We build complete crop-spraying drones for a large farm-machinery maker, which sells them to spraying contractors under its own name and reopens our price every year. We need a battery-powered multirotor that sprays fields from an onboard tank and travels between jobs on a pickup.

1. Carry 70 L of spray, 70 kg, and hover fully loaded on no more than 17 kW.
2. Spray 30 L/min in total, with the drop size adjustable in flight from 50 to 500 microns.
3. Weigh no more than 56 kg with the battery and an empty tank.
4. Fly on the customer's existing pack: 52 V, 41 Ah, 14.7 kg, 300 mm wide, 136 deep and 360 high, with a guide rib 26 mm wide and 7 mm proud on each narrow side, a sprung catch in each rib and a two-pole blade plug. It must drop in from above without tools and give at least 5 minutes of fully loaded hover.
5. Pack down by hand, without tools, to 1.45 m long, 1.10 m wide and 1.05 m high, standing on its landing gear.
6. Land fully loaded with twice its weight on the gear.
7. Hold its line to a few centimetres, sense obstacles all round and height above the crop, and report the liquid left to 1 L.
8. Withstand fertiliser, pesticide, sun, dust and daily hosing. Electrics to IP67.
9. Let a contractor change blades, spray heads and landing gear with hand tools.
10. Volume is 20,000 a year. Works cost, without the pack, is to be US$4,000 or less, with 3% a year to come out after that.

**Design reasoning**

**Lift on 17 kW**

I start from the weight. The brief allows 56 kg empty, but my roll-up of the pieces comes to about 62, so I size for 132 kg at take-off, or 1,295 N. Power decides the disc area. Four propellers of 1,575 mm sweep 7.8 m², and the ideal hover power is 1,295^1.5 / √(2 × 1.225 × 7.8) = 10.7 kW. That leaves 17 kW if blades, motors and controllers together reach 63%.

Six rotors of the same total area would be 1,286 mm each. They could survive a lost motor, which four can't. They also need two more motors, controllers, hinges and locks, and the price won't carry them. I take four, so a dead rotor brings the aircraft down; whether the buyer will have that is still to be asked. The flight controller therefore keeps it in a mapped field and cuts the other motors within 0.3 s when one fails. It also stays clear of anyone its cameras see, by the way covered in the cut and the fall, a slide braked by half the weight, and 5 m for the aircraft's own reach and drift. At 10 m/s and 10 m up that is 10 × (0.3 + √(2 × 10 / 9.81)) + 10² / 9.81 + 5 = 32.5 m. It doesn't cover a thrown blade, whose reach must be worked out and kept clear too. The cut, and whether the cameras pick out a person that far off, are to be tested.

The model below has neither the stronger disc and rear motors, nor the sealing of motors and nose, nor the rest for folded blades that I ask for further down. Its release for production waits for them all, for the sums and tests still open and for the buyer's answers on the mass and the dead rotor.

Hover takes about 320 N a rotor at 1,500 rpm and 23 N m. I set full thrust at 575 N, 2,000 rpm and 41 N m, which is 4 × 575 / 1,295 = 1.8 times the weight. The bought outrunner set, with a 155 × 22 mm stator, is rated at 25 N m and 45 peak, so it drives the propeller directly.

**Tank, battery and two heights of arm**

The battery could go behind the tank, but its leads carry 17,000 / 52 = 327 A and would then run the tank's whole length to the electronics in the nose. I put it in front. Its socket bolts to the back of the front beam, and the leads pass through that beam to copper bus bars.

The liquid then sits about 190 mm behind the middle of the rotors, which are 1,652 mm apart front to rear. A full tank moves 70 × 190 / 1,652 = 8 kg on to the rear pair. Their torque rises to 23 × 74 / 66 = 26 N m, just over the rating, until the first litres are gone. The rear pair needs a motor rated for more.

Packing down sets the frame. The front and rear hinge pins are only 585 mm apart along the aircraft, while the arms are 820 and 860 mm from pin to rotor, so folded arms must pass each other. Side by side at one height they would add a 192 mm motor on each side to about 950 mm over the motors, 1.33 m in all against 1.10 allowed. I stack them instead. The frame rises 23 degrees toward the nose, which puts the front pins at 568 mm and the rear ones at 316. The rear arms swing forward by 114 degrees under the front arms, which fold back by 135.

The rear pins lean 11 degrees, so a rear rotor sinks about 80 mm as it folds. In flight the lean tilts its thrust inward, and I choose the rotation so that its torque yaws the aircraft the same way. The rear arm's length keeps the tank's shoulder about 800 mm from the rotor's axis, outside the 787.5 mm blade tip.

The frame is a ladder of 30 × 60 × 2 mm aluminium box beams, sawn and drilled, with one extruded I section between tank and battery. A bonded carbon frame would be lighter, but cost decides here. Forged corner blocks plug into the beams and carry the hinge forks and legs.

**Hinge and lock**

At full thrust a rear arm puts 575 × 0.86 = 495 N m across its pin.

- Tube, 55 × 2 mm carbon: 575 × 752 / 4,260 = 102 MPa at the collar's mouth. Its strength there, and round the 24 mm cable hole in its top wall, is to be load-tested.
- Die-cast root's collar, 64 mm outside on a 55 mm bore: 495,000 / 11,600 = 43 MPa, against about 160 at yield. The cored web from there to the pin is to be load-tested.
- Bronze bushes, 61 mm apart: 8.1 kN each, or 56 MPa on 12 × 12 mm.
- Pin: 12 mm, hardened stainless steel. Between cheek and bush it bends: 6,040 × 10.5 / 136 = 466 MPa at the threaded end, against about 1,300 at yield.

The thrust runs parallel to the pin, so it doesn't try to fold the arm. In normal running the motor's torque presses the arm on its stop, but braking the rotor reverses it: 45 / 0.088 = 510 N in the lock. A plain latch would leave play, so a hand lever pulls the root against a stop through an adjustable link and goes 1.7 mm past centre. A magnet in the lever tells the flight controller that it is shut.

**Rotors and controllers**

A 20 mm shaft runs in two 6004 bearings, and its head carries the lift. The motor's base and bell are die-cast, with the bearing and magnet seats turned afterwards. The blades fold on 12 mm pins. Laid-up carbon blades would be stiffer, but at 160,000 blades a year I mould them in PA6-GF30, one mould for each hand. That suits the price and leaves fatigue to prove.

Each controller sits on its arm in the propeller's wash, in a finned die-cast case. A rear one takes 97 A in a loaded hover. I estimate its transistors at 130 °C, still to be measured.

**Drops that change in flight**

A pressure nozzle ties drop size to flow. A spinning disc sets it by speed, so I hang one under each rear motor, where the wash carries the spray down. The discs are 76 mm across. Flinging 15 L/min at 6,500 rpm takes 0.25 kg/s × 681 rad/s × 0.038² = 0.25 N m. The disc motor is rated at 0.12 and peaks at 0.3, so full flow overloads it for the 2.3 minutes that a tank lasts. At 14,000 rpm the rated torque covers only about 3.4 L/min a disc. Fine drops therefore mean low flow. Each disc needs a motor rated for full flow at that speed, 0.25 × 1,466 × 0.038² = 0.53 N m or about 780 W, which adds weight and takes a larger spray head, a thicker lead with a larger plug, and a stronger supply. Whether 14,000 rpm breaks the full flow into 50-micron drops must be tested before that motor is chosen, and the lead's room beside the hose checked.

Two magnetically coupled pumps, with no shaft seal to leak, draw from a narrow sump. The tank is rotationally moulded HDPE with a 3 mm wall, because a blown parison would thin in the sump and at the shoulders. It stands on four 50 kg load cells, which report the liquid left.

**Leads, hoses, building and service**

Each arm's two power leads and signal lead go through a 25 mm way in the corner block, round the hinge pin and down the tube. Rear arms also carry the 12 mm hose and the disc motor's lead.

The beams and corners are bolted up first, then rails, load cells, clips and forks. Landing gear, nose and tank follow, then the arms as finished units, each followed by its propeller, and the battery last. Eight M6 screws release the landing gear, once the ground radar is unscrewed from its crossbar. A blade comes out after the hub's top plate, and a spray head, with its valve, after the stalk's through-bolts and the hose's lock nut. An unbroken lead would tie the disc motor to the nose, so it parts at a sealed plug under the motor clamp.

The skids are 28 × 1.5 mm tube. At twice the weight each leg takes 2 × 1,295 / 4 = 650 N, at most 195 mm to the side of a front leg's top. That is 127,000 / 785 = 161 MPa, against about 240 at yield for aged 6061, if the legs share alike. What they take when one skid lands first is still to be worked out.

**Check against the brief**

1. Payload: met by thrust, at 1.8 times the weight, but not yet by the rear motors' rating. The tank's 70 L is to be tested by filling, and the 17 kW in hover.
2. Spray: missed with the present disc motors; flow and drop size to be tested. The finest drops aren't available at 30 L/min, and full flow exceeds the disc motors' rating.
3. Mass: missed, at about 62 kg against 56. The metal frame and castings are the price of the cost aim. Lighter materials for them are still to be weighed and priced: would the buyer pay more for that, or take the extra 6 kg and what the stronger disc and rear motors, the sealing and the blades' rest add?
4. Battery: the pack drops in by hand, with 0.5 mm to spare on each side in its rails; the customer's packs must be measured to show that this is enough. 41 Ah / 327 A gives 7.5 minutes, so the 5 minutes are met if the 17 kW holds.
5. Packed size: length and height are met, at 1,297 mm over the spray heads and 926. The width is about 1,085 over the front blades, turned 13° outward to clear the tank, but 0.7° more on each side takes it past 1,100 and nothing holds the rotors there yet. They need a rest that does, worked by hand like the folding.
6. Landing: the tube is worked out for an even touchdown only. The whole gear is to be drop-tested.
7. Sensing: two satellite antennas, cameras and three radars are fitted. Accuracy, and the 1 L, to be tested.
8. IP67: missed as a whole. Controllers, modules, sensors and spray drives are sealed units, to be tested. The motors are open with varnished windings, and the nose is a rain cover over a coated board. The windings must be potted, the bearings sealed, and the board and bus bars put in a gasketed box; how hot the windings and the box then run has to be worked out. An open battery socket would let water in to the blades, so a foam frame in its top, squeezed from 4 mm to 3, seals round the pack's plug; that is to be tested with the customer's pack. Without a pack the socket is open, so the aircraft is hosed with one in, switched off, and a socket that has got wet is dried before a pack goes in. ASA, HDPE, filled nylon, filled polypropylene and painted aluminium face the sun and the chemicals, which is also to be tested.
9. Service: met for blades, spray heads and landing gear, with hexagon keys and spanners.
10. Cost: not costed, neither the US$4,000 nor the 3% a year after it; both need a priced parts list before release. Four rotors, box beams, die castings and moulded blades serve it.

The weak spots I would work on first are the rear motors at 26 N m on a 25 rating, blade fatigue, and the lack of a spare rotor.

design.py (build123d, millimetres) builds the pieces and their assembly, and ends with product, the parts list, where each made piece names the folder of its shop programs. Its other words: bodies: what moves as one, the first standing still; joins: how the copies of a body hold; joints: a tree, each at 0 in the pose drawn; stops: copies that meet at the end of a range; cables: drawn only; order: each copy with the way it comes from, and how far; show: about six seconds of the product at work; yearly: how many are made in a year; spec: the ratings, loads, sizes and flows of such a product; drives: what moves each axis; tools: tool points with their payload; balances: it walks, flies, swims or balances. Part 1 of 4:

FILE: design.py
"""Four-rotor crop-spraying drone, 70 L: folding arms, folding 62 inch propellers, two spinning-disc atomizers.

Pieces are built in the aircraft's own axes (x to starboard, y forward, z up from the skids) or in those of their link."""
import math
from collections import defaultdict, namedtuple
from contextlib import contextmanager
from functools import cache
from itertools import combinations

from build123d import *


DRAFT = 1.5                                   # moulded, die-cast and forged faces
SHUT_OFF = 3                                  # windows and open ends, where a tool's halves close on each other
WALL = 2.5                                    # moulded shells
BLEND = WALL / 2                              # their inside corners
CLEAR = {3: 3.4, 4: 4.5, 5: 5.5, 6: 6.6, 8: 9}
PITCH = {3: 0.5, 4: 0.7, 5: 0.8, 6: 1, 8: 1.25, 10: 1.5}
SLEEVE = {4: 6, 5: 8, 6: 9}                   # spacers that keep screws from crushing a hollow section
SIDES = (1, -1)                               # starboard, port

# Frame: a ladder of box beams that rises toward the nose. Its axes: x across, y along the slope, z square to it.
FRAME_ORIGIN, FRAME_SLOPE = (0, 18, 306), 23
BEAM_W, BEAM_H, BEAM_WALL = 30, 60, 2
BAY = 180                                     # half width between the side beams
SIDE_X = BAY + BEAM_W / 2
FRONT_Y, MID_Y = 675, 462                     # front and middle cross beams; the rear one is at 0
SIDE_FROM, SIDE_TO = 58, 615
MID_W, MID_H, MID_PORT = 18, 50, 16
SPIGOT, SPIGOT_PLAY, CORNER_H = 57, 0.1, 34
CORNER_BOLTS = ((44, -19), (12, 19))          # from the beam's end, height
CABLE_WAY, LINER_D = 25, 28                   # the bore that the cables need, and the hole for its rubber liner

# Arms. Hinge axes: z along the pin, x along the locked arm, which folds toward +y.
ARM_OFFSET = 42                               # pin to tube axis
TUBE_D, TUBE_WALL, TUBE_PAST = 55, 2, 39
Station = namedtuple("Station", "pin length lean rise spread folded")     # length: pin to rotor, along the tube
REAR = Station((262, 50, 316), 860, 11, 1.5, -29, 85)                     # longer, so that the tank's shoulder lies outside the leaning disc
FRONT = Station((300, 635, 568), 820, 0, 0, 45, -90.5)
HEADINGS = {"rear right": -6, "rear left": -10.5, "front right": FRONT.folded, "front left": FRONT.folded}
PIN_D, BUSH_D, BUSH_L, BUSH_FLANGE, SHIM_T = 12, 14, 12, 1, 0.5
FORK_BACK, FORK_FLOOR, FORK_STOP, FORK_HEEL = -30, -18, -8, 4.8
FORK_IN, FORK_OUT, FORK_STEP = 37, 45, -17
FORK_BOLTS = [(-ARM_OFFSET + 17 * i, 18 * k) for i in SIDES for k in SIDES]
EYE_R, EYE_H, COLLAR_R, COLLAR_L, COLLAR_BOLT = 13.8, FORK_IN - BUSH_FLANGE - SHIM_T, 32, 108, 90
LEVER_PIVOT, LEVER_PIN, HOOK = (26, -88), (46, -85), (-33, -90)   # the link's line lies inside the pivot: past centre
LUG_IN, LUG_OUT, LEVER_H, PIVOT_D, BARREL_D, BARREL_L = 12, 19, 24, 8, 12, 46
RIB_X, RIB_Z, RIB_Y = (35, 72), (8, 11.6), (75.5, 102)            # two ribs in the lever carry the link's pin and keep it in place
MAGNET_AT, SENSOR_H = (10, LEVER_PIVOT[1]), 12                    # in the lever's horn, facing the lock sensor
LINK_L = math.dist(LEVER_PIN, HOOK)
LEVER_OPEN, LINK_AJAR, LINK_CLEAR = 55.8, 20, 37
BAND_AT, BAND_L, BAND_D = 276, 50, 60

# Motors. Axes: origin on the tube's axis, x outward, z along the shaft.
BASE_Z, BASE_R, BASE_RIM_Z, VENT_R, VENT_D, VENTS = 30, 86, 51, 74, 9, 24
STATOR_D, STATOR_BORE, STATOR_Z, STATOR_H, END_TURNS, SLOTS = 155, 116, 59, 22, 4, 36
AIR_GAP, MAGNET_H, MAGNET_RING_D, MAGNETS = 0.7, 26, 168, 42
SHAFT_D, BEARING_D, BEARING_H, BEARING_Z, SPACER_H = 20, 42, 12, 42, 10                 # 6004
SHAFT_FIT, BEARING_SEAT, BELL_BORE = SHAFT_D + 0.006, BEARING_D - 0.02, SHAFT_D - 0.03  # k5 and N7; the shaft is pressed into the bell up to its head
HUB_TOP = BEARING_Z + 2 * BEARING_H + SPACER_H
KEEPER_R, KEEPER_T, KEEPER_SCREW_R = 34, 2, 27
BELL_R, BELL_Z, BELL_TOP, BELL_BOSS, FAN_R, FAN_GAP, FAN_SCREW_R = 87, 54, 91, 102, 96, 5, 58
CLAMP_Z, CLAMP_SCREWS = 28, [(x, 41 * s) for x in (-36, 30) for s in SIDES]
CLAMP_FROM, CLAMP_TO, CLAMP_BOLT = -84, 44, (-4, 0)

# Propellers
PROP_R, BLADE_PIVOT, ROOT_R, ROOT_T, WASHER_T, PLATE_T, CONING = 787.5, 48, 22, 16, 1, 6, 3
BLADE_Z = BELL_BOSS + PLATE_T + WASHER_T + ROOT_T / 2
PLATE_Z = BLADE_Z + ROOT_T / 2 + WASHER_T
HUB_SCREWS = [(15 * i, 15 * k) for i in SIDES for k in SIDES]
BLOCK_X, BLOCK_Y, BLADE_FOLD = 25, 30, 92
# along the blade, trailing edge, leading edge, pitch angle, thickness
BLADE_ROWS = [(43.5, -19, 19, 0, 13), (48, -20, 20, 0, 13), (85, -34, 27, 12, 10), (125, -66, 35, 18, 6.5), (200, -68, 38, 18, 6.2),
              (350, -59, 36, 14, 6), (500, -49, 32, 11, 5.5), (650, -38, 27, 9, 4.5), (PROP_R - BLADE_PIVOT, -30, 20, 8, 3)]

# Motor controllers, in the motor's axes
ESC_X, ESC_L, ESC_W, ESC_Z, ESC_H, ESC_WALL, FIN_H = -280, 150, 68, 34, 31, 2.5, 15
ESC_BOARD, ESC_BOARD_Z, ESC_LID_T, BOARD_T = (122, 58), 59.5, 2.5, 1.6
GASKET_T, GASKET_GAP = 3, 1.9                 # the lid is screwed down on four ears outside the foam, which set its squeeze
ESC_BOARD_SCREWS = [(56 * i, 22.5 * k) for i in SIDES for k in SIDES]
ESC_LID_SCREWS = [(79.5 * i, 27.5 * k) for i in SIDES for k in SIDES]
ESC_SIDE_SCREWS = [(71 * i, 52) for i in SIDES]
ESC_ENTRY_X, ESC_ENTRY_D, PHASE_Z, PHASE_Y, PHASE_D, PHASE_HOLE = -44, 24, 41, (-14, 0, 14), 7, 9
ESC_PADS = {"plus": (-50, 9), "minus": (-50, -9), "signal": (-38, 0)}
ESC_COOLED = (4, 47, -27, 27)                 # the thermal pad, behind the transistors
POWER_D, SIGNAL_D, PACK_LEAD_D, HOSE_D = 7, 3.5, 12, 12
PHASE_PLUG = (-182, -146, 38.5)               # from, to, height; in the guard's duct
GUARD_FROM, GUARD_TO, GUARD_Y = -376, -87, ESC_W / 2 + WALL
GUARD_BOLTS, GUARD_LUG, GUARD_GAP = ((-292, -39), (-258, -39)), 4, 0.3       # the halves stand apart, so that their bolts squeeze the tube
ELBOW_X, ELBOW_D, LEAD_X = -146, 16, -106

# Atomizers, in the motor's axes
STALK_Y, LUG_Y = 21, 6
SPRAY_PLUG = (-80, -44, 23, -35)              # from, to, across, height; under the motor clamp
STALK_BOLTS = ((-6, -44), (28, -44))
SPRAY_X, SPRAY_Z = 62, -164
SPRAY_BOLTS = ((SPRAY_X - 13, SPRAY_Z + 12), (SPRAY_X + 13, SPRAY_Z + 12))
VALVE_BOLTS, VALVE_AT, VALVE_LEAN = ((8, -116), (21, -109)), (-26, -130), 28
SPRAY_MOTOR_D, SPRAY_MOTOR_H, SPRAY_SCREW_R, RING_H, HOOD_R, DISC_R, DISC_Z, INLET_Z = 44, 28, 16, 11, 46, 38, -58, -37

# Tank: four faceted bodies with round edges, given by their corners on the starboard side
TANK_WALL, TANK_TOP, SHELF, TANK_FRONT = 3, 766, 75, 450
NECK_Y, NECK_R, NECK_TOP, MOUTH_D, CAP_R, CAP_Z = 98, 84, 788, 114, 105, 770
CELL_X, CELL_Y, CELL_W, NUT_FLANGE, SADDLE_T = 230, (135, 375), 30, 1.5, 4
PUMP_AT, PUMP_EAR, BRACKET_T, PUMP_SCREW_R, VOLUTE_R, VOLUTE_H, STEM_TO = (0, 500, 137), 60, 2.5, 39, 33, 24, 56
PUMP_NUTS, METER_Z, METER_NUTS, OUTLET = (-36, 36), 325, (-48, 48), (21, 12)

SKID_D, SKID_WALL, SKID_R, CROSSBAR_Z, SOCKET_DEPTH, FOOT_T, FOOT_SCREW = 28, 1.5, 60, 302, 76, 8, 25
SKID_RUN = [(280, 828, 135), (300, 800, 14), (300, 680, 14), (290, 590, 80), (290, 200, 80), (300, 110, 14), (300, -55, 14)]
CLIP_T, CLIP_WEB, CLIP_FOOT = 28, 3.2, (-15, 15)

# Nose and battery
NOSE_Z, DECK_Z, TOWER_Y, TOWER_R, TOWER_TOP, TOWER_SCREW_R = 620, 712, 792, 61, 926, 48
RTK_AT, RTK_Z = (192, 692), 712
NOSE_EDGE, POD_BLEND = 6, 1
TOWER_WAY_D, GATE_WELL_D, GATE_WELL_H = 25, 34, 0.7          # the radar's cable way; a well round it keeps the gate's scar below the seat
NOSE_SCREWS = {1: (38, 893), -1: (190, 756)}     # from above at the tip, from below at the back
CAMERA_AT, CAMERA_TURN, CAMERA_LEAN = (184, 830, 592), 38, 6
NOSE_BOLTS = [(45 * i, 17 * k) for i in SIDES for k in SIDES]
NOSE_WAYS = [(x * s, d) for x, d in ((22, 16), (108, CABLE_WAY)) for s in SIDES]
UNDER_WAY = (98, -52)                         # where the rear arms' cables enter the nose
TRAY_T, TRAY_Z, TRAY_W, TRAY_TO, TRAY_R = 2, 536, 120, 828, 3
MAIN_BOARD, MAIN_BOARD_Y, STANDOFF_H = (116, 84), 782, 8
MAIN_SCREWS = [(x, 36 * k) for x in (-52, 0, 52) for k in SIDES]
BUS_Y, BUS_L, BUS_W, BUS_T, BUS_POSTS, BUS_LUGS, POST_H = (694, 724), 150, 20, 3, (-44, 44), (-65, 65), 20
MODULE_Y, MODULE_X = 778, (-39, 0, 39)
PACK_Y, PACK, PACK_Z, RAIL_L, RAIL_BOLTS = 545, (300, 136, 360), -190, 70, (-16, 16)

FRAME = Pos(*FRAME_ORIGIN) * Rot(FRAME_SLOPE, 0, 0)
NOSE_UP = 10
CAP_TOP = NECK_TOP + 7
CAP_EDGE = (NECK_Y - CAP_R + 5, CAP_TOP)
LYING = Pos(0, 0, CAP_EDGE[1] * math.cos(math.radians(NOSE_UP)) - CAP_EDGE[0] * math.sin(math.radians(NOSE_UP))) * Rot(NOSE_UP, 0, 0) * Rot(0, 180, 0)
X, Y, Z = Vector(1, 0, 0), Vector(0, 1, 0), Vector(0, 0, 1)
CUT, KEEP = Mode.SUBTRACT, Mode.INTERSECT


# ---------------------------------------------------------------- features

def tan(degrees):
    return math.tan(math.radians(degrees))


def polar(r, degrees):
    return r * math.cos(math.radians(degrees)), r * math.sin(math.radians(degrees))


def around(r, count, start=0):
    return [polar(r, start + 360 * k / count) for k in range(count)]


def point(place, *p):
    return (place * Location(Vector(*p))).position


def way(place, *d):
    return (point(place, *d) - place.position).normalized()


def flipped(p, side):
    p = Vector(p)
    return Vector(p.X * side, p.Y, p.Z)


def facing(at, z, x=None):
    return Location(Plane(Vector(at), x_dir=x, z_dir=Vector(z)))


def bends(corners, radii, closed=False):
    """For each corner of a line: where its radius begins, its middle, and where it ends."""
    out = []
    for k, (b, r) in enumerate(zip(corners, radii)):
        if not r or not closed and k in (0, len(corners) - 1):
            out.append((b, None, b))
            continue
        u, v = (corners[k - 1] - b).normalized(), (corners[(k + 1) % len(corners)] - b).normalized()
        half = math.radians(u.get_angle(v)) / 2
        out.append((b + u * (r / math.tan(half)), b + (u + v).normalized() * (r / math.sin(half) - r), b + v * (r / math.tan(half))))
    return out


def rounded_line(corners, radii, closed=False):
    turns, edges = bends(corners, radii, closed), []
    for k, (a, m, b) in enumerate(turns):
        if m is not None:
            edges.append(Edge.make_three_point_arc(a, m, b))
        if closed or k < len(turns) - 1:
            edges.append(Edge.make_line(b, turns[(k + 1) % len(turns)][0]))
    return Wire(edges)


def outline(corners, z=0, inset=0):
    """A closed outline through corners (x, y) or (x, y, radius), moved inward by inset."""
    pts = [Vector(c[0], c[1], z) for c in corners]
    sense = math.copysign(1, sum(a.cross(b).Z for a, b in zip(pts, pts[1:] + pts[:1])))
    moved, radii = [], []
    for k, (b, c) in enumerate(zip(pts, corners)):
        u, v = (b - pts[k - 1]).normalized(), (pts[(k + 1) % len(pts)] - b).normalized()
        m, n = Z.cross(u) * sense, Z.cross(v) * sense
        moved.append(b + (m + n) * (inset / (1 + m.dot(n))))
        radii.append(max(c[2] - inset * math.copysign(1, u.cross(v).Z * sense), 0.3) if len(c) > 2 and c[2] else 0)
    return rounded_line(moved, radii, True)


def oblong(x0, x1, y0, y1, r=0):
    return [(x0, y0, r), (x1, y0, r), (x1, y1, r), (x0, y1, r)]


def pad(corners, z0, z1, draft=DRAFT, at=Plane.XY, inset=0):
    """An extrusion from z0 to z1 that narrows by its draft."""
    if not draft:
        return Solid.extrude(at * Face(outline(corners, z0, inset)), at.z_dir * (z1 - z0))
    return Solid.make_loft([at * outline(corners, z0, inset), at * outline(corners, z1, inset + abs(z1 - z0) * tan(draft))], True)


def parted(corners, half, draft=DRAFT, at=Plane.XY):
    """An extrusion to both sides of a parting line, drafted both ways."""
    return Solid.make_loft([at * outline(corners, z, abs(z) * tan(draft)) for z in (-half, 0, half)], True)


def pocket(corners, z0, z1, radius, draft=DRAFT, at=Plane.XY, inset=0):
    """A pad to be cut away, whose floor at z1 and whose corners have that radius at least."""
    least = inset + abs(z1 - z0) * tan(draft) + radius + 0.3
    room = pad([(c[0], c[1], max(least, *c[2:], 0)) for c in corners], z0, z1, draft, at, inset)
    return room.fillet(radius, room.edges().group_by(Axis(at.origin, at.z_dir * (z1 - z0)))[-1])


def turned(profile, at=Location()):
    """A profile (r, z) or (r, z, radius) revolved about z."""
    return Solid.revolve(Plane.XZ * Face(outline(profile)), 360, Axis.Z).moved(at)


def rod(a, b, d, draft=0):
    a, b = Vector(a), Vector(b)
    length, plane = (b - a).length, Plane(a, z_dir=b - a)
    return Solid.make_cone(d / 2, d / 2 - length * tan(draft), length, plane) if draft else Solid.make_cylinder(d / 2, length, plane)


def post(x, y, z0, z1, d, draft=0):
    return rod((x, y, z0), (x, y, z1), d, draft)


def block(x0, x1, y0, y1, z0, z1):
    return Solid.make_box(abs(x1 - x0), abs(y1 - y0), abs(z1 - z0), Plane((min(x0, x1), min(y0, y1), min(z0, z1))))


def faceted(corners, radius, wall=0, run_on=None):
    """The convex body through corners and their mirror images, its edges rounded. With wall: the room inside it.
    run_on: the direction of a face that is left open; the body goes on past it."""
    pts = list({(round(s * p[0], 4) + 0.0, p[1], p[2]) for p in map(tuple, corners) for s in SIDES})
    pts, planes = [Vector(p) for p in sorted(pts)], []
    for a, b, c in combinations(pts, 3):
        n = (b - a).cross(c - a)
        for n in (n.normalized(), -n.normalized()) if n.length > 1 else ():
            if all(n.dot(p - a) < 1e-3 for p in pts) and all((n - m).length > 1e-3 for m, _ in planes):
                planes.append((n, n.dot(a) + (2 * radius if run_on and n.dot(run_on) > 0.9999 else 0)))
    core = Solid.make_box(4000, 4000, 4000, Plane((-2000, -2000, -2000)))
    for n, d in planes:
        core = core.split(Plane(n * (d - radius), z_dir=n), Keep.BOTTOM)
    return core.offset_3d(None, radius - wall, kind=Kind.ARC)


def creases(body):
    """The edges where two faces meet at an angle."""
    normals = defaultdict(list)
    for face in body.faces():
        for edge in face.edges():
            normals[edge] += [face.normal_at(edge @ 0.5)] if edge.length > 0.001 else []
    return {edge: pair for edge, pair in normals.items() if len(pair) == 2 and pair[0].get_angle(pair[1]) > 2}


def blend(build, radius, *places):
    """Rounds the inside corner that lies nearest each place, from end to end."""
    for place in places:
        body = build.part
        corners = sorted(creases(body).items(), key=lambda crease: (crease[0] @ 0.5 - Vector(place)).length)
        fillet(next(edge for edge, (a, b) in corners if body.is_inside(edge @ 0.5 + (a - b).normalized() * 0.1)), radius)


Bore = namedtuple("Bore", "at along d depth tap ream", defaults=(0, False))


def drilled(at, along, d, depth, ream=False):
    return Bore(Vector(at), Vector(along).normalized(), d, depth, 0, ream)


def tapped(at, along, size, thread):
    """A metric thread of that depth, with its core hole three pitches deeper."""
    return Bore(Vector(at), Vector(along).normalized(), size, thread + 3 * PITCH[size], thread)


def core_size(hole):
    return round((hole.d - PITCH[hole.d]) * 20 + 0.01) / 20 if hole.tap else hole.d


def drill(holes):
    for h in holes:
        r = core_size(h) / 2
        mouth = [(h.d / 2, -1), (h.d / 2, h.tap), (r, h.tap)] if h.tap else [(r, -1)]
        add(turned([(0, -1), *mouth, (r, h.depth), (0, h.depth + 0.6 * r)], facing(h.at, h.along)), mode=CUT)


def mirrored(shape, about=Plane.YZ):
    return shape.mirror(about)


# ---------------------------------------------------------------- the arms' axes

def arm_axes(station, side, heading):
    """At the hinge pin: x along the arm, z up."""
    place = Pos(*station.pin) * Rot(station.rise, 0, 0) * Rot(0, -station.lean, 0) * Rot(0, 0, heading)
    return facing(flipped(place.position, side), flipped(way(place, Z), side), flipped(way(place, X), side))


def hand(station, side):
    """1 where the arm folds anticlockwise, seen from above; the other two hinges are the same pieces turned over."""
    return side if station is REAR else -side


def hinge_axes(station, side, heading):
    return arm_axes(station, side, heading) * Rot(90 - 90 * hand(station, side), 0, 0)


def motor_axes(station, side, heading):
    return arm_axes(station, side, heading) * Pos(station.length, -ARM_OFFSET * hand(station, side), 0)


# ---------------------------------------------------------------- frame

def box_beam(plane, length, holes):
    with BuildPart() as beam:
        with BuildSketch(plane):
            RectangleRounded(BEAM_W, BEAM_H, BEAM_WALL)
            Rectangle(BEAM_W - 2 * BEAM_WALL, BEAM_H - 2 * BEAM_WALL, mode=CUT)
        extrude(amount=length)
        drill(holes)
    return beam.part


def through_cross_beam(x, z, d):
    return drilled((x, -BEAM_W / 2, z), Y, d, BEAM_W + 1)


def sleeved(at, along, size, width):
    """A bolt hole through both walls; the near one is opened up for the spacer."""
    return [drilled(at, along, SLEEVE[size] + 0.2, 4), drilled(at, along, CLEAR[size], width + 1)]


CLIP_AT = point(hinge_axes(REAR, 1, REAR.folded), BAND_AT, -ARM_OFFSET, 0)
CLIP_BEAM_Z = FRAME_ORIGIN[2] + (CLIP_AT.Y - FRAME_ORIGIN[1]) * tan(FRAME_SLOPE)
CLIP_BOLTS = [point(FRAME.inverse(), 0, CLIP_AT.Y, CLIP_BEAM_Z + z) for z in CLIP_FOOT]
CROSS_BOLTS = [(s * (BAY - back), z) for s in SIDES for back, z in CORNER_BOLTS]
SIDE_BOLTS = [(end + s * back, z) for end, s in ((SIDE_FROM, 1), (SIDE_TO, -1)) for back, z in CORNER_BOLTS]
RADAR_BOLTS = (-22, 22)
REAR_BEAM_HOLES = [through_cross_beam(x, z, CLEAR[6]) for x, z in CROSS_BOLTS] + [h for x in RADAR_BOLTS for h in sleeved((x, BEAM_W / 2, 8), -Y, 4, BEAM_W)]
FRONT_BEAM_HOLES = ([through_cross_beam(x, z, CLEAR[6]) for x, z in CROSS_BOLTS] + [h for x, z in NOSE_BOLTS for h in sleeved((x, BEAM_W / 2, z), -Y, 5, BEAM_W)]
                    + [through_cross_beam(x, 0, LINER_D if d == CABLE_WAY else d) for x, d in NOSE_WAYS])
MID_BEAM_HOLES = [tapped((s * BAY, 0, k * MID_PORT), -s * X, 6, 18) for s in SIDES for k in SIDES]
MID_HALF = [(MID_W / 2, MID_H / 2), (MID_W / 2, MID_H / 2 - 3), (5.5, MID_H / 2 - 4), (5.5, MID_PORT - 4), (2, MID_PORT - 7)]
MID_SECTION = [(a * y, b * z) for a, b, step in ((1, 1, 1), (1, -1, -1), (-1, -1, 1), (-1, 1, -1)) for y, z in MID_HALF[::step]]


def make_rear_beam():
    return box_beam(Plane.YZ.offset(-BAY), 2 * BAY, REAR_BEAM_HOLES)


def make_front_beam():
    return box_beam(Plane.YZ.offset(-BAY), 2 * BAY, FRONT_BEAM_HOLES)


def side_beam_holes(side):
    x = side * BEAM_W / 2
    bolts = [((x, MID_Y, s * MID_PORT), -side * X, 6, BEAM_W) for s in SIDES] + [((x, PACK_Y, z), -side * X, 5, BEAM_W) for z in RAIL_BOLTS]
    bolts += [((-x, p.Y, p.Z), side * X, 5, BEAM_W) for p in CLIP_BOLTS] + [((0, y + 8 * s, -BEAM_H / 2), Z, 5, BEAM_H) for y in CELL_Y for s in SIDES]
    return [drilled((x, y, z), -side * X, CLEAR[6], BEAM_W + 1) for y, z in SIDE_BOLTS] + [h for bolt in bolts for h in sleeved(*bolt)]


def make_side_beam_right():
    return box_beam(Plane.XZ.offset(-SIDE_TO), SIDE_TO - SIDE_FROM, side_beam_holes(1))


def make_side_beam_left():
    return box_beam(Plane.XZ.offset(-SIDE_TO), SIDE_TO - SIDE_FROM, side_beam_holes(-1))


def make_middle_beam():
    """An I section between tank and battery, with bulbs for its end screws."""
    with BuildPart() as beam:
        with BuildSketch(Plane.YZ):
            Polygon(*MID_SECTION[::-1], align=None)
        extrude(amount=BAY, both=True)
        drill(MID_BEAM_HOLES)
    return beam.part


# outline, depth below the beams' middle, lightening pocket, the leg's place under it, where the cable way comes out, and the relief for the lock's link
Corner = namedtuple("Corner", "outline below pocket leg way_out relief")
CORNERS = {REAR: Corner([(BAY, -30), (232, -22, 3), (262, 46, 3), (214, SIDE_FROM), (BAY, SIDE_FROM)], 56, oblong(187, 207, 22, 51, 6), (210, 15), (BAY, 37, -8), 120),
           FRONT: Corner([(BAY, SIDE_TO), (216, SIDE_TO), (292, 658, 3), (236, 718, 3), (BAY, 696)], 38, [(187, 623, 6), (214, 623, 8), (240, 642, 6), (204, 680, 5), (187, 684, 5)], (206, 648), (BAY, 640, 6), 54)}


def corner_seat(station):
    """The fork's axes, seen from the frame."""
    return FRAME.inverse() * hinge_axes(station, 1, station.spread)


def leg_axes(station, side=1):
    """Under a corner block: z away from it, and the leg leans toward +x."""
    top = point(FRAME, *CORNERS[station].leg, -CORNERS[station].below)
    down, leg = way(FRAME, -Z), (Vector(SKID_RUN[-1 if station is REAR else 0]) - top).normalized()
    lean = (leg - down * leg.dot(down)).normalized()
    return facing(flipped(top, side), down, flipped(lean, side)), down.get_angle(leg)


FOOT_SCREWS = [(0, s * FOOT_SCREW) for s in SIDES]


def corner_holes(station, side):
    seat, foot = corner_seat(station), FRAME.inverse() * leg_axes(station)[0]
    y, mouth = 0 if station is REAR else FRONT_Y, point(seat, FORK_BACK, -ARM_OFFSET, 0)
    run = Vector(CORNERS[station].way_out) - mouth
    holes = [drilled(mouth - run.normalized() * 4, run, CABLE_WAY, run.length + 16)]
    holes += [tapped(point(seat, FORK_BACK, *p), way(seat, -X), 8, 15) for p in FORK_BOLTS]
    holes += [tapped(point(foot, *p, 0), Z, 6, 14) for p in FOOT_SCREWS]
    holes += [drilled((x, y - BEAM_W / 2, z), Y, CLEAR[6], BEAM_W) for x, z in CROSS_BOLTS if x > 0]
    holes += [drilled((BAY + BEAM_W, b, z), -X, CLEAR[6], BEAM_W) for b, z in SIDE_BOLTS if abs(b - y) < 150]
    return [h._replace(at=flipped(h.at, side), along=flipped(h.along, side)) for h in holes]


@cache
def corner_forging(station, side):
    """Two spigots go into the beams; the slanted pad carries the hinge fork."""
    w, h = BEAM_W / 2 - BEAM_WALL - SPIGOT_PLAY, BEAM_H / 2 - BEAM_WALL - SPIGOT_PLAY
    y, end, s = (0, SIDE_FROM, 1) if station is REAR else (FRONT_Y, SIDE_TO, -1)
    with BuildPart() as corner:
        add([pad(CORNERS[station].outline, 0, z) for z in (CORNER_H, -CORNERS[station].below)])
        add([cut.moved(corner_seat(station)) for cut in (block(FORK_BACK, 60, -160, 80, -90, 90), block(-CORNERS[station].relief, 0, -160, -81, -90, 90))], mode=CUT)
        add(parted(oblong(BAY - SPIGOT, BAY + 8, y - w, y + w, 3), h, 1))
        add(parted(oblong(SIDE_X - w, SIDE_X + w, end - 8 * s, end + SPIGOT * s, 3), h, 1))
        for k in SIDES:
            add(pad(oblong(BAY - SPIGOT + 5, BAY - 3, y - w + 5, y + w - 5, 5), k * h, k * 4, 3), mode=CUT)
            add(pad(oblong(SIDE_X - w + 5, SIDE_X + w - 5, end + 3 * s, end + (SPIGOT - 5) * s, 5), k * h, k * 4, 3), mode=CUT)
        add(pad(CORNERS[station].pocket, CORNER_H, 22, 5), mode=CUT)
    return corner.part if side > 0 else mirrored(corner.part)


def corner_block(station, side):
    with BuildPart() as corner:
        add(corner_forging(station, side))
        drill(corner_holes(station, side))
    return corner.part


def make_rear_corner_right():
    return corner_block(REAR, 1)


def make_rear_corner_left():
    return corner_block(REAR, -1)


def make_front_corner_right():
    return corner_block(FRONT, 1)


def make_front_corner_left():
    return corner_block(FRONT, -1)


# ---------------------------------------------------------------- arm hinge and lock

SENSOR_AT = (FORK_FLOOR, -88, 17)
FORK_HOLES = [drilled((FORK_FLOOR, -ARM_OFFSET, 0), -X, LINER_D, 13), *(drilled((FORK_FLOOR, *p), -X, CLEAR[8], 13) for p in FORK_BOLTS),
              tapped(SENSOR_AT, -X, 3, 5), drilled((0, 0, FORK_OUT), -Z, PIN_D, 2 * FORK_OUT + 2, True)]


@cache
def fork_forging():
    with BuildPart() as fork:
        # back plate, with two ears that the link's cross pin catches behind
        half = [(FORK_HEEL, FORK_IN - 1.8), (18, FORK_IN - 1.8), (18, FORK_OUT + 2.3, 2), (-72, FORK_OUT + 2.3, 10), (-100, 22, 5), (-100, 4.5, 2), (-80, 4.5, 3)]
        add(pad(half + [(y, -z, *r) for y, z, *r in half[::-1]], FORK_BACK, FORK_FLOOR, at=Plane.YZ))
        # cheeks, with stock on both faces
        for s in SIDES:
            add(pad(oblong(-67, 17.5, s * (FORK_IN - 1.4), s * (FORK_OUT + 1.8), 1.5), FORK_FLOOR, 17, 1.1, Plane.YZ))
        add(pad([(-40, 30), (-40, -120), (-16, -120), (-16, -70), (22, 12, 14), (-14, 17.5)], -60, 60, 0), mode=KEEP)
        # the stop that the root is pulled against
        add(pad(oblong(-77, -68, -16, 16, 3), FORK_FLOOR, FORK_STOP, 3, Plane.YZ))
        add(rod((*HOOK, -40), (*HOOK, 40), BARREL_D + 0.1), mode=CUT)
    return fork.part


def make_hinge_fork():
    with BuildPart() as fork:
        add(fork_forging())
        add(block(FORK_STEP, 30, -67.5, 30, -FORK_IN, FORK_IN), mode=CUT)
        for s in SIDES:
            add(block(FORK_STEP, 30, -90, 30, s * FORK_OUT, s * 60), mode=CUT)
        drill(FORK_HOLES)
    return fork.part


GATE_PAD = 40
ROOT_HOLES = [drilled((0, 0, EYE_H), -Z, BUSH_D, 2 * EYE_H + 2, True), drilled((*LEVER_PIVOT, LUG_OUT), -Z, PIVOT_D, 2 * LUG_OUT + 2, True),
              drilled((COLLAR_BOLT, -ARM_OFFSET, COLLAR_R + 2), -Z, CLEAR[5], 2 * COLLAR_R + 6)]


def root_core():
    """The tube's socket, with its lead-in, and the cable way through its floor."""
    r = TUBE_D / 2 + 0.05
    mouth = r + COLLAR_L * tan(0.5)
    return turned([(0, FORK_STOP - 4), (26.5, FORK_STOP - 4), (26.7, 0), (r, 0), (mouth, COLLAR_L - 3), (mouth + 1.2, COLLAR_L), (0, COLLAR_L)], facing((0, -ARM_OFFSET, 0), X, Y))


def lug_gap():
    return pad(oblong(-6, 70, -LUG_IN - 2, LUG_IN + 2), 170, ARM_OFFSET + COLLAR_R + 1, 1.2, Plane.XZ)


@cache
def root_casting():
    a, b = LEVER_PIVOT
    with BuildPart() as root:
        # web from the collar to the eye, cored from both sides
        add(parted([(FORK_STOP, -ARM_OFFSET), (78, -ARM_OFFSET), (78, -13, 6), (-22.5, 23.3, 14), (-12, -6), (FORK_STOP, -13)], EYE_H - 1, 1))
        add(pad([(-30, -EYE_H), (24, -EYE_H), (80, -22), (80, 22), (24, EYE_H), (-30, EYE_H)], -40, 60, 0, Plane.XZ), mode=KEEP)
        for s in SIDES:
            add(pad([(6, 5.6, 1.2), (74, -15.3, 2), (74, -50), (-4, -50), (-4, -9, 1.2), (7, -6, 2)], s * EYE_H, s * 1.5, 1), mode=CUT)
        add(turned([(0, -EYE_H), (EYE_R - 0.6, -EYE_H), (EYE_R, 0), (EYE_R - 0.6, EYE_H), (0, EYE_H)], Pos(-1.2, 1.2)))       # thicker on the side away from the arm
        add(turned([(0, FORK_STOP), (COLLAR_R - 3, FORK_STOP), (COLLAR_R, FORK_STOP + 3), (COLLAR_R, COLLAR_L - 2), (COLLAR_R - 1.5, COLLAR_L), (0, COLLAR_L)], facing((0, -ARM_OFFSET, 0), X, Y)))
        add(parted([(FORK_STOP, -110), (COLLAR_L + 2, -110), (COLLAR_L + 2, 40), (-30, 40), (-30, -10), (FORK_STOP, -16)], 50), mode=KEEP)
        # lugs for the lever, seats for the cross bolt
        add(parted([(a - 16, -60), (a - 9, b - 9, 8), (a + 9, b - 9, 8), (a + 14, -60)], LUG_OUT))
        add(lug_gap(), mode=CUT)
        for s in SIDES:
            add(post(COLLAR_BOLT, -ARM_OFFSET, s * 26, s * (COLLAR_R + 2), 15, 5))
        add(post(GATE_PAD, -ARM_OFFSET, 26, EYE_H, 11.3, 5))
        add([root_core(), *(post(0, 0, s * EYE_H, 0, BUSH_D - 0.4, 0.6) for s in SIDES)], mode=CUT)
    return root.part


def make_arm_root():
    with BuildPart() as root:
        add(root_casting())
        drill(ROOT_HOLES)
    return root.part


LEVER_HOLES = [drilled((*LEVER_PIVOT, LEVER_H + 1), -Z, PIVOT_D + 0.1, 2 * LEVER_H + 3, True), drilled((*LEVER_PIN, LEVER_H + 1), -Z, BARREL_D + 0.5, 2 * LEVER_H + 3),
               drilled((*MAGNET_AT, LEVER_H + 1), -Z, 6.1, 7)]


def lever_blank():
    y, seat = LEVER_PIVOT[1], -ARM_OFFSET - math.sqrt(COLLAR_R ** 2 - (LUG_OUT + 0.9) ** 2)
    return pad([(-3, y, 3), (20, y - 10, 20), (62, y - 13, 30), (118, y - 9, 6), (122, y), (116, y + 10, 4), (100, seat, 4), (70, seat, 4), (54, y + 14, 10), (20, y + 10, 20)], -30, 30, 0)


def lever_channel():
    """The room under the grip, and the gap between the cheeks; a rib stands on each side of the link's nut."""
    half = LUG_OUT + 1
    ribs = [pad(oblong(*RIB_X, *(s * z for z in RIB_Z), 1), *RIB_Y[::-1], 1, Plane.XZ) for s in SIDES]
    return [pad(oblong(-20, end, -half, half), 62, deep, 1, Plane.XZ).cut(*ribs) for end, deep in ((117, 7 - LEVER_PIVOT[1]), (57, 110))]


@cache
def lever_casting():
    """A channel that lies over the collar when it is shut; its horn ends the opening stroke."""
    with BuildPart() as lever:
        add(lever_blank())
        add(parted(oblong(-10, 130, -LEVER_H, LEVER_H), 30, at=Plane.XZ.offset(-LEVER_PIVOT[1])), mode=KEEP)
        add(lever_channel(), mode=CUT)
    return lever.part


def make_lock_lever():
    with BuildPart() as lever:
        add(lever_casting())
        drill(LEVER_HOLES)
    return lever.part


def pin_profile(d, length, head_d, head_h):
    r = d / 2
    return [(0, head_h), (head_d / 2 - 0.5, head_h), (head_d / 2, head_h - 0.5), (head_d / 2, 0), (r, 0), (r, 0.8 - length), (r - 0.5, -length), (0, -length)]


def sleeve_pin(profile, holes):
    with BuildPart() as pin:
        add(turned(profile))
        drill(holes)
    return pin.part


PIN_RUN, BARREL_RUN = PIN_D - 0.04, BARREL_D - 0.06
HINGE_PIN_L, BLADE_PIN_L = 2 * FORK_OUT - 0.3, PLATE_Z + PLATE_T - BELL_BOSS - 0.3
HINGE_PIN, HINGE_PIN_HOLES = pin_profile(PIN_RUN, HINGE_PIN_L, 19, 3), [tapped((0, 0, -HINGE_PIN_L), Z, 8, 16)]
BLADE_PIN, BLADE_PIN_HOLES = pin_profile(PIN_RUN, BLADE_PIN_L, 19, 2.5), [tapped((0, 0, -BLADE_PIN_L), Z, 8, 16)]
BARREL = [(0, BARREL_L / 2), (BARREL_D / 2 - 0.5, BARREL_L / 2), (BARREL_RUN / 2, BARREL_L / 2 - 0.5), (BARREL_RUN / 2, 0.5 - BARREL_L / 2), (BARREL_D / 2 - 0.5, -BARREL_L / 2), (0, -BARREL_L / 2)]
BARREL_HOLES = [tapped((BARREL_D / 2, 0, 0), -X, 5, BARREL_D + 2)]


def make_hinge_pin():
    return sleeve_pin(HINGE_PIN, HINGE_PIN_HOLES)


def make_blade_pin():
    return sleeve_pin(BLADE_PIN, BLADE_PIN_HOLES)


def make_link_pin():
    return sleeve_pin(BARREL, BARREL_HOLES)


# ---------------------------------------------------------------- motor

KEEPER_SCREWS = around(KEEPER_SCREW_R, 3, 60)
PHASE_PORTS = [facing((*polar(BASE_R, a), BASE_RIM_Z - 6.5), (*polar(1, a), 0)) for a in (189, 180, 171)]      # the phase leads' way through the rim
BASE_HOLES = [*(tapped((*p, BASE_Z), Z, 6, 14) for p in CLAMP_SCREWS), *(tapped((*p, HUB_TOP), -Z, 4, 9) for p in KEEPER_SCREWS),
              *(drilled(p.position, way(p, -Z), PHASE_HOLE, 6) for p in PHASE_PORTS)]
SEAT_R, BASE_BORE = STATOR_BORE / 2, 36
BASE_SKIN = [(80, BASE_Z, 5), (BASE_R - 0.5, BASE_Z + 9, 4), (BASE_R, BASE_RIM_Z)]


def base_pins():
    """The cored leads of the clamp's screw holes."""
    return [post(*p, BASE_Z, BASE_Z + 16, 4.8, 2) for p in CLAMP_SCREWS]


@cache
def base_casting():
    """A vented dish with the bearing hub, and a ring for the stator tied to it by ribs."""
    floor, top = BASE_Z + 4, STATOR_Z + STATOR_H - 5
    with BuildPart() as base:
        add(turned([(BASE_BORE / 2, BASE_Z), *BASE_SKIN, (BASE_R - 3, BASE_RIM_Z), (BASE_R - 3.6, BASE_Z + 10, 3), (79.5, floor, 2),
                    (SEAT_R + 2.6, floor, 2), (SEAT_R + 2, STATOR_Z + 0.5), (SEAT_R + 0.9, STATOR_Z + 0.5), (SEAT_R + 0.5, top), (SEAT_R - 3, top), (SEAT_R - 4, floor, 2),
                    (26, floor, 2), (25, HUB_TOP), (BEARING_D / 2 - 0.4, HUB_TOP), (BEARING_D / 2 - 0.9, BEARING_Z + 0.5), (BASE_BORE / 2 + 0.3, BEARING_Z + 0.5)]))
        for k in range(6):
            add(pad(oblong(24, SEAT_R - 2, -2.2, 2.2), floor - 1, STATOR_Z + 6, 1).rotate(Axis.Z, 60 * k))
        add([post(*p, floor - 1, HUB_TOP, 9, 0.8) for p in KEEPER_SCREWS])
        add([post(*p, floor - 1, BASE_Z + 20, 12.5, 2) for p in CLAMP_SCREWS])
        add(base_pins(), mode=CUT)
        add([post(*p, BASE_Z - 1, floor + 3, VENT_D, -2) for p in around(VENT_R, VENTS)], mode=CUT)
        # saddle for the tube
        for x in (-44, 30):
            add(pad(oblong(x - 3, x + 3, -24, 24, 1.5), BASE_Z + 1, 19, 3))
        add(rod((-100, 0, 0), (100, 0, 0), TUBE_D), mode=CUT)
    return base.part


def make_motor_base():
    with BuildPart() as base:
        add(base_casting())
        add(turned([(0, BEARING_Z), (BEARING_SEAT / 2, BEARING_Z), (BEARING_SEAT / 2, HUB_TOP - 0.5), (BEARING_SEAT / 2 + 0.5, HUB_TOP), (0, HUB_TOP)]), mode=CUT)
        add(turned([(SEAT_R, STATOR_Z), (70, STATOR_Z), (70, HUB_TOP), (SEAT_R - 0.5, HUB_TOP), (SEAT_R, HUB_TOP - 0.5)]), mode=CUT)
        drill(BASE_HOLES)
    return base.part


FAN_SCREWS = around(FAN_SCREW_R, 3, 30)
BELL_HOLES = [*(tapped((*p, BELL_BOSS), -Z, 6, 18) for p in HUB_SCREWS), *(tapped((*p, BELL_TOP), -Z, 4, 8) for p in FAN_SCREWS)]
MAGNET_Z = STATOR_Z + (STATOR_H - MAGNET_H) / 2


@cache
def bell_casting():
    roof, bore = BELL_TOP - 4, MAGNET_RING_D / 2
    with BuildPart() as bell:
        add(turned([(SHAFT_D / 2 - 0.5, HUB_TOP - 0.5), (13, HUB_TOP - 0.5), (13.4, roof, 2), (bore - 2.2, roof, 1.5), (bore - 2, MAGNET_Z + MAGNET_H - 0.5), (bore - 0.9, MAGNET_Z + MAGNET_H - 0.5),
                    (bore - 0.3, BELL_Z), (BELL_R - 0.4, BELL_Z), (BELL_R + 0.2, roof + 1, 1.5), (FAN_R - 0.2, roof + 1), (FAN_R, BELL_TOP), (16.5, BELL_TOP, 1.5), (16, BELL_BOSS),
                    (SHAFT_D / 2 - 0.9, BELL_BOSS)]))
        add([post(*p, BELL_TOP - 1, BELL_BOSS, 13, 3) for p in HUB_SCREWS])
        add([post(*p, BELL_BOSS, roof, 4.8, 2) for p in HUB_SCREWS], mode=CUT)
        # six windows between the spokes let the fan draw air through the windings
        for k in range(6):
            add(pad([(36, -11, 4), (72, -31, 6), (79, 0, 40), (72, 31, 6), (36, 11, 4)], BELL_TOP + 1, roof - 1, -4).rotate(Axis.Z, 60 * k), mode=CUT)
    return bell.part


def make_motor_bell():
    with BuildPart() as bell:
        add(bell_casting())
        add(turned([(0, 40), (MAGNET_RING_D / 2, 40), (MAGNET_RING_D / 2, MAGNET_Z + MAGNET_H), (60, MAGNET_Z + MAGNET_H), (60, HUB_TOP), (0, HUB_TOP)]), mode=CUT)
        add(post(0, 0, HUB_TOP, BELL_BOSS, BELL_BORE), mode=CUT)
        drill(BELL_HOLES)
    return bell.part


def make_fan_cover():
    """A lid with radial vanes under its rim: a centrifugal fan on top of the bell."""
    under = BELL_TOP + FAN_GAP
    with BuildPart() as fan:
        add(turned([(31, under), (FAN_R, under), (FAN_R - 0.2, under + WALL - 0.5, 1), (FAN_R - 8, under + WALL), (31.2, under + WALL)]))
        for k in range(24):
            add(pad(oblong(72, FAN_R - 1, -0.9, 0.9), under + 0.5, BELL_TOP).rotate(Axis.Z, 15 * k + 7.5))
        add([post(*p, under + 0.5, BELL_TOP, 10, DRAFT) for p in FAN_SCREWS])
        add([post(*p, BELL_TOP - 1, under + 4, CLEAR[4], -1) for p in FAN_SCREWS], mode=CUT)
    return fan.part


SHAFT_L = BELL_BOSS - BEARING_Z - 0.5
SHAFT, SHAFT_HOLES = pin_profile(SHAFT_FIT, SHAFT_L, 26, 3), [tapped((0, 0, -SHAFT_L), Z, 8, 19)]


def make_motor_shaft():
    return sleeve_pin(SHAFT, SHAFT_HOLES)


def ring(bore, outside, height):
    with BuildPart() as part:
        with BuildSketch():
            Circle(outside / 2)
            Circle(bore / 2, mode=CUT)
        extrude(amount=height)
    return part.part


INNER_SPACER, OUTER_SPACER, RETAINER = (SHAFT_D + 0.2, 25, SPACER_H), (37, BEARING_D - 0.2, SPACER_H), (CLEAR[8], 26, 3)


def make_inner_spacer():
    return ring(*INNER_SPACER)


def make_outer_spacer():
    return ring(*OUTER_SPACER)


def make_shaft_retainer():
    return ring(*RETAINER)


KEEPER_HOLES = [(0, 0, BASE_BORE), *((*p, CLEAR[4]) for p in KEEPER_SCREWS)]


def make_bearing_keeper():
    """Holds the outer rings down against the propeller's lift."""
    with BuildPart() as keeper:
        with BuildSketch():
            Circle(KEEPER_R)
            for x, y, d in KEEPER_HOLES:
                with Locations((x, y)):
                    Circle(d / 2, mode=CUT)
        extrude(amount=KEEPER_T)
    return keeper.part


def clamp_holes(lug):
    return [drilled((CLAMP_BOLT[0], 35 * s, CLAMP_BOLT[1]), -s * Y, CLEAR[5], 15) for s in SIDES] + [drilled((x, LUG_Y + 2, z), -Y, CLEAR[4], 2 * LUG_Y + 4) for x, z in STALK_BOLTS if lug]


def cradle(r, x0, x1):
    """A U that is round about the tube and opens upward with draft."""
    x, z = polar(r, -2)
    a, b = (x + (CLAMP_Z - z) * tan(2), CLAMP_Z), (x, z)
    edges = [Edge.make_line((-a[0], a[1]), (-x, z)), Edge.make_three_point_arc((-x, z), (0, -r), b), Edge.make_line(b, a), Edge.make_line(a, (-a[0], a[1]))]
    return Solid.extrude(Plane.YZ.offset(x0) * Face(Wire(edges)), X * (x1 - x0))


def clamp_length():
    """What lies between the clamp's ends; the open one leans as the die's shut-off does."""
    low, drop = -60, CLAMP_Z + 60
    return pad([(CLAMP_FROM, CLAMP_Z), (CLAMP_FROM + drop * tan(SHUT_OFF), low), (CLAMP_TO - drop * tan(DRAFT), low), (CLAMP_TO, CLAMP_Z)], -70, 70, 0, Plane.XZ)


def clamp_rooms(lug):
    """The tube's bed, and the pocket that cores out the stalk's lug."""
    r = TUBE_D / 2
    bed = cradle(r, CLAMP_FROM - 9, CLAMP_TO) & pad(oblong(-99, TUBE_PAST + 2, -60, 60), CLAMP_Z, -40) & clamp_length()
    return [bed] + [pad(oblong(STALK_BOLTS[0][0] - 5.5, STALK_BOLTS[1][0] + 5.5, -3, 3, 2), 1 - r, STALK_BOLTS[0][1] - 4, 2)] * lug


@cache
def clamp_casting(lug):
    r = TUBE_D / 2
    with BuildPart() as clamp:
        add(cradle(r + 3.5, CLAMP_FROM, CLAMP_TO))
        for x in (-76, -62, -48, -22, 14):
            add(cradle(r + 6, x - 4, x + 4) & pad(oblong(x - 2.8, x + 2.8, -60, 60), CLAMP_Z, -40, 1))
        add(clamp_length(), mode=KEEP)
        add(pad([(-52, -30), (-44, -49, 5), (38, -49, 5), (CLAMP_TO - 1, -30), (CLAMP_TO - 1, 30), (38, 49, 5), (-44, 49, 5), (-52, 30)], CLAMP_Z, CLAMP_Z - 6, 3))
        add(pad(oblong(CLAMP_BOLT[0] - 7, CLAMP_BOLT[0] + 7, -34, 34, 2), CLAMP_Z - 3, CLAMP_BOLT[1] - 7, 1))
        if lug:
            add(pad(oblong(STALK_BOLTS[0][0] - 9, STALK_BOLTS[1][0] + 9, -LUG_Y - 0.2, LUG_Y + 0.2, 2), -r, STALK_BOLTS[0][1] - 7, 1))
        for room in clamp_rooms(lug):
            add(room, mode=CUT)
        add([post(*p, CLAMP_Z + 1, CLAMP_Z - 7, CLEAR[6], -2) for p in CLAMP_SCREWS], mode=CUT)
    return clamp.part


def motor_clamp(lug):
    with BuildPart() as clamp:
        add(clamp_casting(lug))
        drill(clamp_holes(lug))
    return clamp.part


def make_front_motor_clamp():
    return motor_clamp(False)


def make_rear_motor_clamp():
    return motor_clamp(True)


# ---------------------------------------------------------------- propeller

def hub_outline(waist):
    x = BLADE_PIVOT + 26
    return [(x, -24, 20), (x, 24, 20), (BLOCK_X + 3, waist, 12), (-BLOCK_X - 3, waist, 12), (-x, 24, 20), (-x, -24, 20), (-BLOCK_X - 3, -waist, 12), (BLOCK_X + 3, -waist, 12)]


def pivot_holes(top):
    return [drilled((s * BLADE_PIVOT, 0, top), -Z, PIN_D, PLATE_T + 2, True) for s in SIDES]


HUB_HOLES = pivot_holes(BELL_BOSS + PLATE_T) + [tapped((0, s * BLOCK_Y, BLADE_Z), -s * Y, 5, 12) for s in SIDES]
PLATE_HOLES = pivot_holes(PLATE_Z + PLATE_T) + [drilled((0, s * (BLOCK_Y + 5), BLADE_Z), -s * Y, CLEAR[5], 7) for s in SIDES]


@cache
def hub_casting():
    """The lower plate; its middle block spaces the upper one and stops the folded blades."""
    floor = BELL_BOSS + PLATE_T
    with BuildPart() as hub:
        add(pad(hub_outline(BLOCK_Y + 1.5), BELL_BOSS, floor, 3))
        add(pad(oblong(-BLOCK_X - 0.2, BLOCK_X + 0.2, -BLOCK_Y - 0.15, BLOCK_Y + 0.15, 2), floor - 1, PLATE_Z, 1))
        add(pad(oblong(-22, 22, -26.5, 26.5, 4), PLATE_Z, floor, 2), mode=CUT)
        add([pad(oblong(-4.6, 4.6, s * 21, s * 28, 2), floor - 1, PLATE_Z, 2) for s in SIDES])
        add([post(0, 0, BELL_BOSS, floor + 1, 26.2, -2), *(post(*p, BELL_BOSS, floor + 1, CLEAR[6], -2) for p in HUB_SCREWS)], mode=CUT)
    return hub.part

def make_propeller_hub():
    with BuildPart() as hub:
        add(hub_casting())
        drill(HUB_HOLES)
    return hub.part


@cache
def plate_casting():
    top = PLATE_Z + PLATE_T
    with BuildPart() as plate:
        add(pad(hub_outline(BLOCK_Y + 5.5), PLATE_Z, top, 8))
        for s in SIDES:
            add(pad(oblong(-20, 20, s * (BLOCK_Y - 0.05), s * (BLOCK_Y + 4.8), 1.5), PLATE_Z, BLADE_Z - 8, 1))
            add(pad(oblong(-30, 30, s * 4, s * 25, 6), top, PLATE_Z + 3, 8), mode=CUT)
    return plate.part


def make_hub_plate():
    with BuildPart() as plate:
        add(plate_casting())
        drill(PLATE_HOLES)
    return plate.part


def blade_row(x):
    """Trailing edge, leading edge, pitch and thickness at x, on smooth curves through BLADE_ROWS."""
    rates = [[(v - u) / (b[0] - a[0]) for u, v in zip(a, b)] for a, b in zip(BLADE_ROWS, BLADE_ROWS[1:])]
    slopes = [rates[0], *([2 * p * q / (p + q) if p * q > 0 else 0 for p, q in zip(a, b)] for a, b in zip(rates, rates[1:])), rates[-1]]
    k = max(i for i, row in enumerate(BLADE_ROWS[:-1]) if row[0] <= x)
    h = BLADE_ROWS[k + 1][0] - BLADE_ROWS[k][0]
    t = (x - BLADE_ROWS[k][0]) / h
    return [(1 + 2 * t) * (1 - t) ** 2 * a + t * (1 - t) ** 2 * h * p + t * t * (3 - 2 * t) * b + t * t * (t - 1) * h * q
            for a, b, p, q in zip(BLADE_ROWS[k], BLADE_ROWS[k + 1], slopes[k], slopes[k + 1])][1:]


def blade_point(x, f, face):
    """On the section at x, f of the chord behind the leading edge: face 1 upper, -1 lower, 0 the camber line."""
    trail, lead, pitch, thick = blade_row(x)
    y, land = lead + (trail - lead) * f, 1
    camber = 0.14 * (lead - trail) * f * (1 - f) * min(pitch / 8, 1)
    depth = land + (thick - land) * 2.6 * math.sqrt(f) * (1 - f)
    return Vector(x, y, y * tan(pitch) + camber + max(x - BLADE_ROWS[1][0], 0) * tan(CONING) + face * depth / 2)


BLADE_STATIONS = [BLADE_ROWS[0][0] + (BLADE_ROWS[-1][0] - BLADE_ROWS[0][0]) * (k / 30) ** 1.4 for k in range(31)]


def blade_flutes(turn):
    """Three grooves core out the thick neck from above, and fade out in the blade."""
    def section(x, y, floor):
        trail, lead = blade_row(x)[:2]
        middle, half = y * (1 + (min(x, 110) - 46) / 100), 3.5 * (1 + (min(x, 110) - 46) / 55)
        (y0, z0), (y1, z1) = ((v, blade_point(x, (lead - v) / (lead - trail), -1).Z + floor) for v in (middle - half, middle + half))
        return Wire.make_polygon([(x, turn * v, z) for v, z in ((y0, z0), (y1, z1), (y1 + 0.8, z1 + 15), (y0 - 0.8, z0 + 15))])
    lean = pad(oblong(46.4, 200, -60, 60), -8, 40, -1)
    return [Solid.make_loft([section(x, y, floor) for x, floor in ((44, 3.5), (60, 3.5), (75, 3.8), (90, 4), (110, 4), (130, 5), (150, 8))], True) & lean for y in (-11.5, 0, 11.5)]


@cache
def blade(turn):
    """turn: 1 for a propeller that runs anticlockwise, seen from above."""
    chord, half = (0, 0.03, 0.1, 0.22, 0.4, 0.6, 0.8, 1), ROOT_T / 2
    root = [(-ROOT_R, -ROOT_R, ROOT_R - 1), (46, -ROOT_R, 5), (46, ROOT_R, 5), (-ROOT_R, ROOT_R, ROOT_R - 1)]
    sections = []
    for x in BLADE_STATIONS:
        upper, lower = ([blade_point(x, f, face) for f in chord] for face in SIDES)
        curve = lambda pts: Edge.make_spline(pts, parameters=[math.sqrt(f) for f in chord])
        sections.append(Wire([curve(upper), Edge.make_line(upper[-1], lower[-1]), curve(lower), Edge.make_line(lower[0], upper[0])]))
    with BuildPart() as leaf:
        add(Solid.make_loft(sections))
        add(parted(root, half, 2))
        add(blade_flutes(1), mode=CUT)
        # the root is cored from both sides, round the pivot's hub and between ribs
        for s in SIDES:
            ribs = [post(0, 0, 0, s * ROOT_T, PIN_D + 8, 2), *(pad(oblong(*rib), 0, s * ROOT_T, 2) for rib in ((0, 60, -7.4, -4.1), (0, 60, 4.1, 7.4), (-30, 0, -1.7, 1.7), (-1.7, 1.7, -30, 30)))]
            add(pad(root, s * half, s * 1.7, 2, inset=3.2).cut(*ribs), mode=CUT)
            add(post(0, 0, 0, s * half, PIN_D + 0.15, -0.6), mode=CUT)
    return leaf.part if turn > 0 else mirrored(leaf.part, Plane.XZ)


def make_blade_ccw():
    return blade(1)


def make_blade_cw():
    return blade(-1)


# ---------------------------------------------------------------- motor controller

ESC_ROOF = ESC_Z + ESC_H - ESC_WALL
CASE_HOLES = [*(tapped((*p, ESC_Z - GASKET_GAP), Z, 3, 7) for p in ESC_LID_SCREWS), *(tapped((*p, ESC_BOARD_Z), Z, 3, 6) for p in ESC_BOARD_SCREWS),
              *(tapped((x, s * ESC_W / 2, z), -s * Y, 4, 9) for x, z in ESC_SIDE_SCREWS for s in SIDES),
              *(drilled((ESC_L / 2, y, PHASE_Z), -X, PHASE_HOLE, 5) for y in PHASE_Y)]
ESC_OUTLINE = oblong(-ESC_L / 2, ESC_L / 2, -ESC_W / 2, ESC_W / 2, 2)
ESC_ROOM = [(a * x, b * y, r) for a, b, step in ((1, 1, 1), (-1, 1, -1), (-1, -1, 1), (1, -1, -1))
            for x, y, r in [(ESC_L / 2 - 3, 21, 1.5), (67.6, 21, 2.5), (67.6, ESC_W / 2 - 3, 2)][::step]]
LID_OUTLINE = oblong(-ESC_L / 2 - 10.5, ESC_L / 2 + 10.5, -ESC_W / 2, ESC_W / 2, 3)


@cache
def case_casting():
    """The transistors' heat goes through the board and a pad into the roof and its fins, in the propeller's wash."""
    top = ESC_Z + ESC_H
    with BuildPart() as case:
        add(pad(ESC_OUTLINE, ESC_Z, top, 0.6))
        add(pad(ESC_ROOM, ESC_Z, ESC_ROOF, 1.2), mode=CUT)
        add(pad(oblong(-ESC_L / 2 - 8.2, -ESC_L / 2 + 1, -12, 12, 1), ESC_Z, ESC_Z + 3, 1))       # takes the gate
        for x, y in ESC_LID_SCREWS:
            add([post(x, y, ESC_Z, ESC_Z - GASKET_GAP, 6.8, 3), post(x, y, ESC_Z, ESC_Z + 9, 6.8, 2), pad(oblong(x * 0.93, x, y - 1.5, y + 1.5), ESC_Z, ESC_Z + 8.5, 2)])
        for k in range(-3, 4):
            add(pad(oblong(-68, 68, 9 * k - 1.6, 9 * k + 1.6), top - 1, top + FIN_H, 2))
        for p in ESC_BOARD_SCREWS:
            add([post(*p, ESC_ROOF + 1, ESC_BOARD_Z, 8, 3), post(*p, top - 1, top + 6, 8, 3)])
        add(pad(oblong(*ESC_COOLED, 2), ESC_ROOF + 1, ESC_BOARD_Z + 1, 5, inset=-1))
    return case.part


def make_controller_case():
    with BuildPart() as case:
        add(case_casting())
        drill(CASE_HOLES)
    return case.part


def flat(corners, holes, thickness, windows=()):
    """A piece of sheet: its outline, round holes (x, y, d) and windows."""
    with BuildPart() as sheet:
        with BuildSketch():
            add(Face(outline(corners), [outline(w) for w in windows]))
            for x, y, d in holes:
                with Locations((x, y)):
                    Circle(d / 2, mode=CUT)
        extrude(amount=thickness, dir=Z)
    return sheet.part


LID_HOLES = [*((*p, CLEAR[3]) for p in ESC_LID_SCREWS), (ESC_ENTRY_X, 0, ESC_ENTRY_D + 3)]


def make_controller_lid():
    return flat(LID_OUTLINE, LID_HOLES, ESC_LID_T)


def make_controller_gasket():
    return flat(ESC_OUTLINE, [], GASKET_T, [ESC_ROOM])


def bare_board(size, screws):
    return flat(oblong(-size[0] / 2, size[0] / 2, -size[1] / 2, size[1] / 2, 3), [(*p, 3.2) for p in screws], BOARD_T)


def make_controller_board():
    return bare_board(ESC_BOARD, ESC_BOARD_SCREWS)


def make_distribution_board():
    return bare_board(MAIN_BOARD, MAIN_SCREWS)


def side_pad(corners, y0, y1, draft=DRAFT, inset=0):
    """An extrusion of an outline (x, z) toward -y."""
    return pad(corners, y0, y1, draft, Plane.XZ, inset)


def side_post(x, z, y0, y1, d, draft=DRAFT):
    return rod((x, -y0, z), (x, -y1, z), d, draft)


CAGE = [(GUARD_FROM + 5, 12, 4), (-178, 12, 6), (-194, 50, 6), (-198, 69.5, 5), (-362, 69.5, 5), (-364, 52, 6), (GUARD_FROM + 5, 42, 5)]
DUCT = [(-215, 8), (-98, 8, 4), (-98, 45, 5), (-215, 52)]
ALONG_TUBE = facing((0, 0, 0), X, Y)
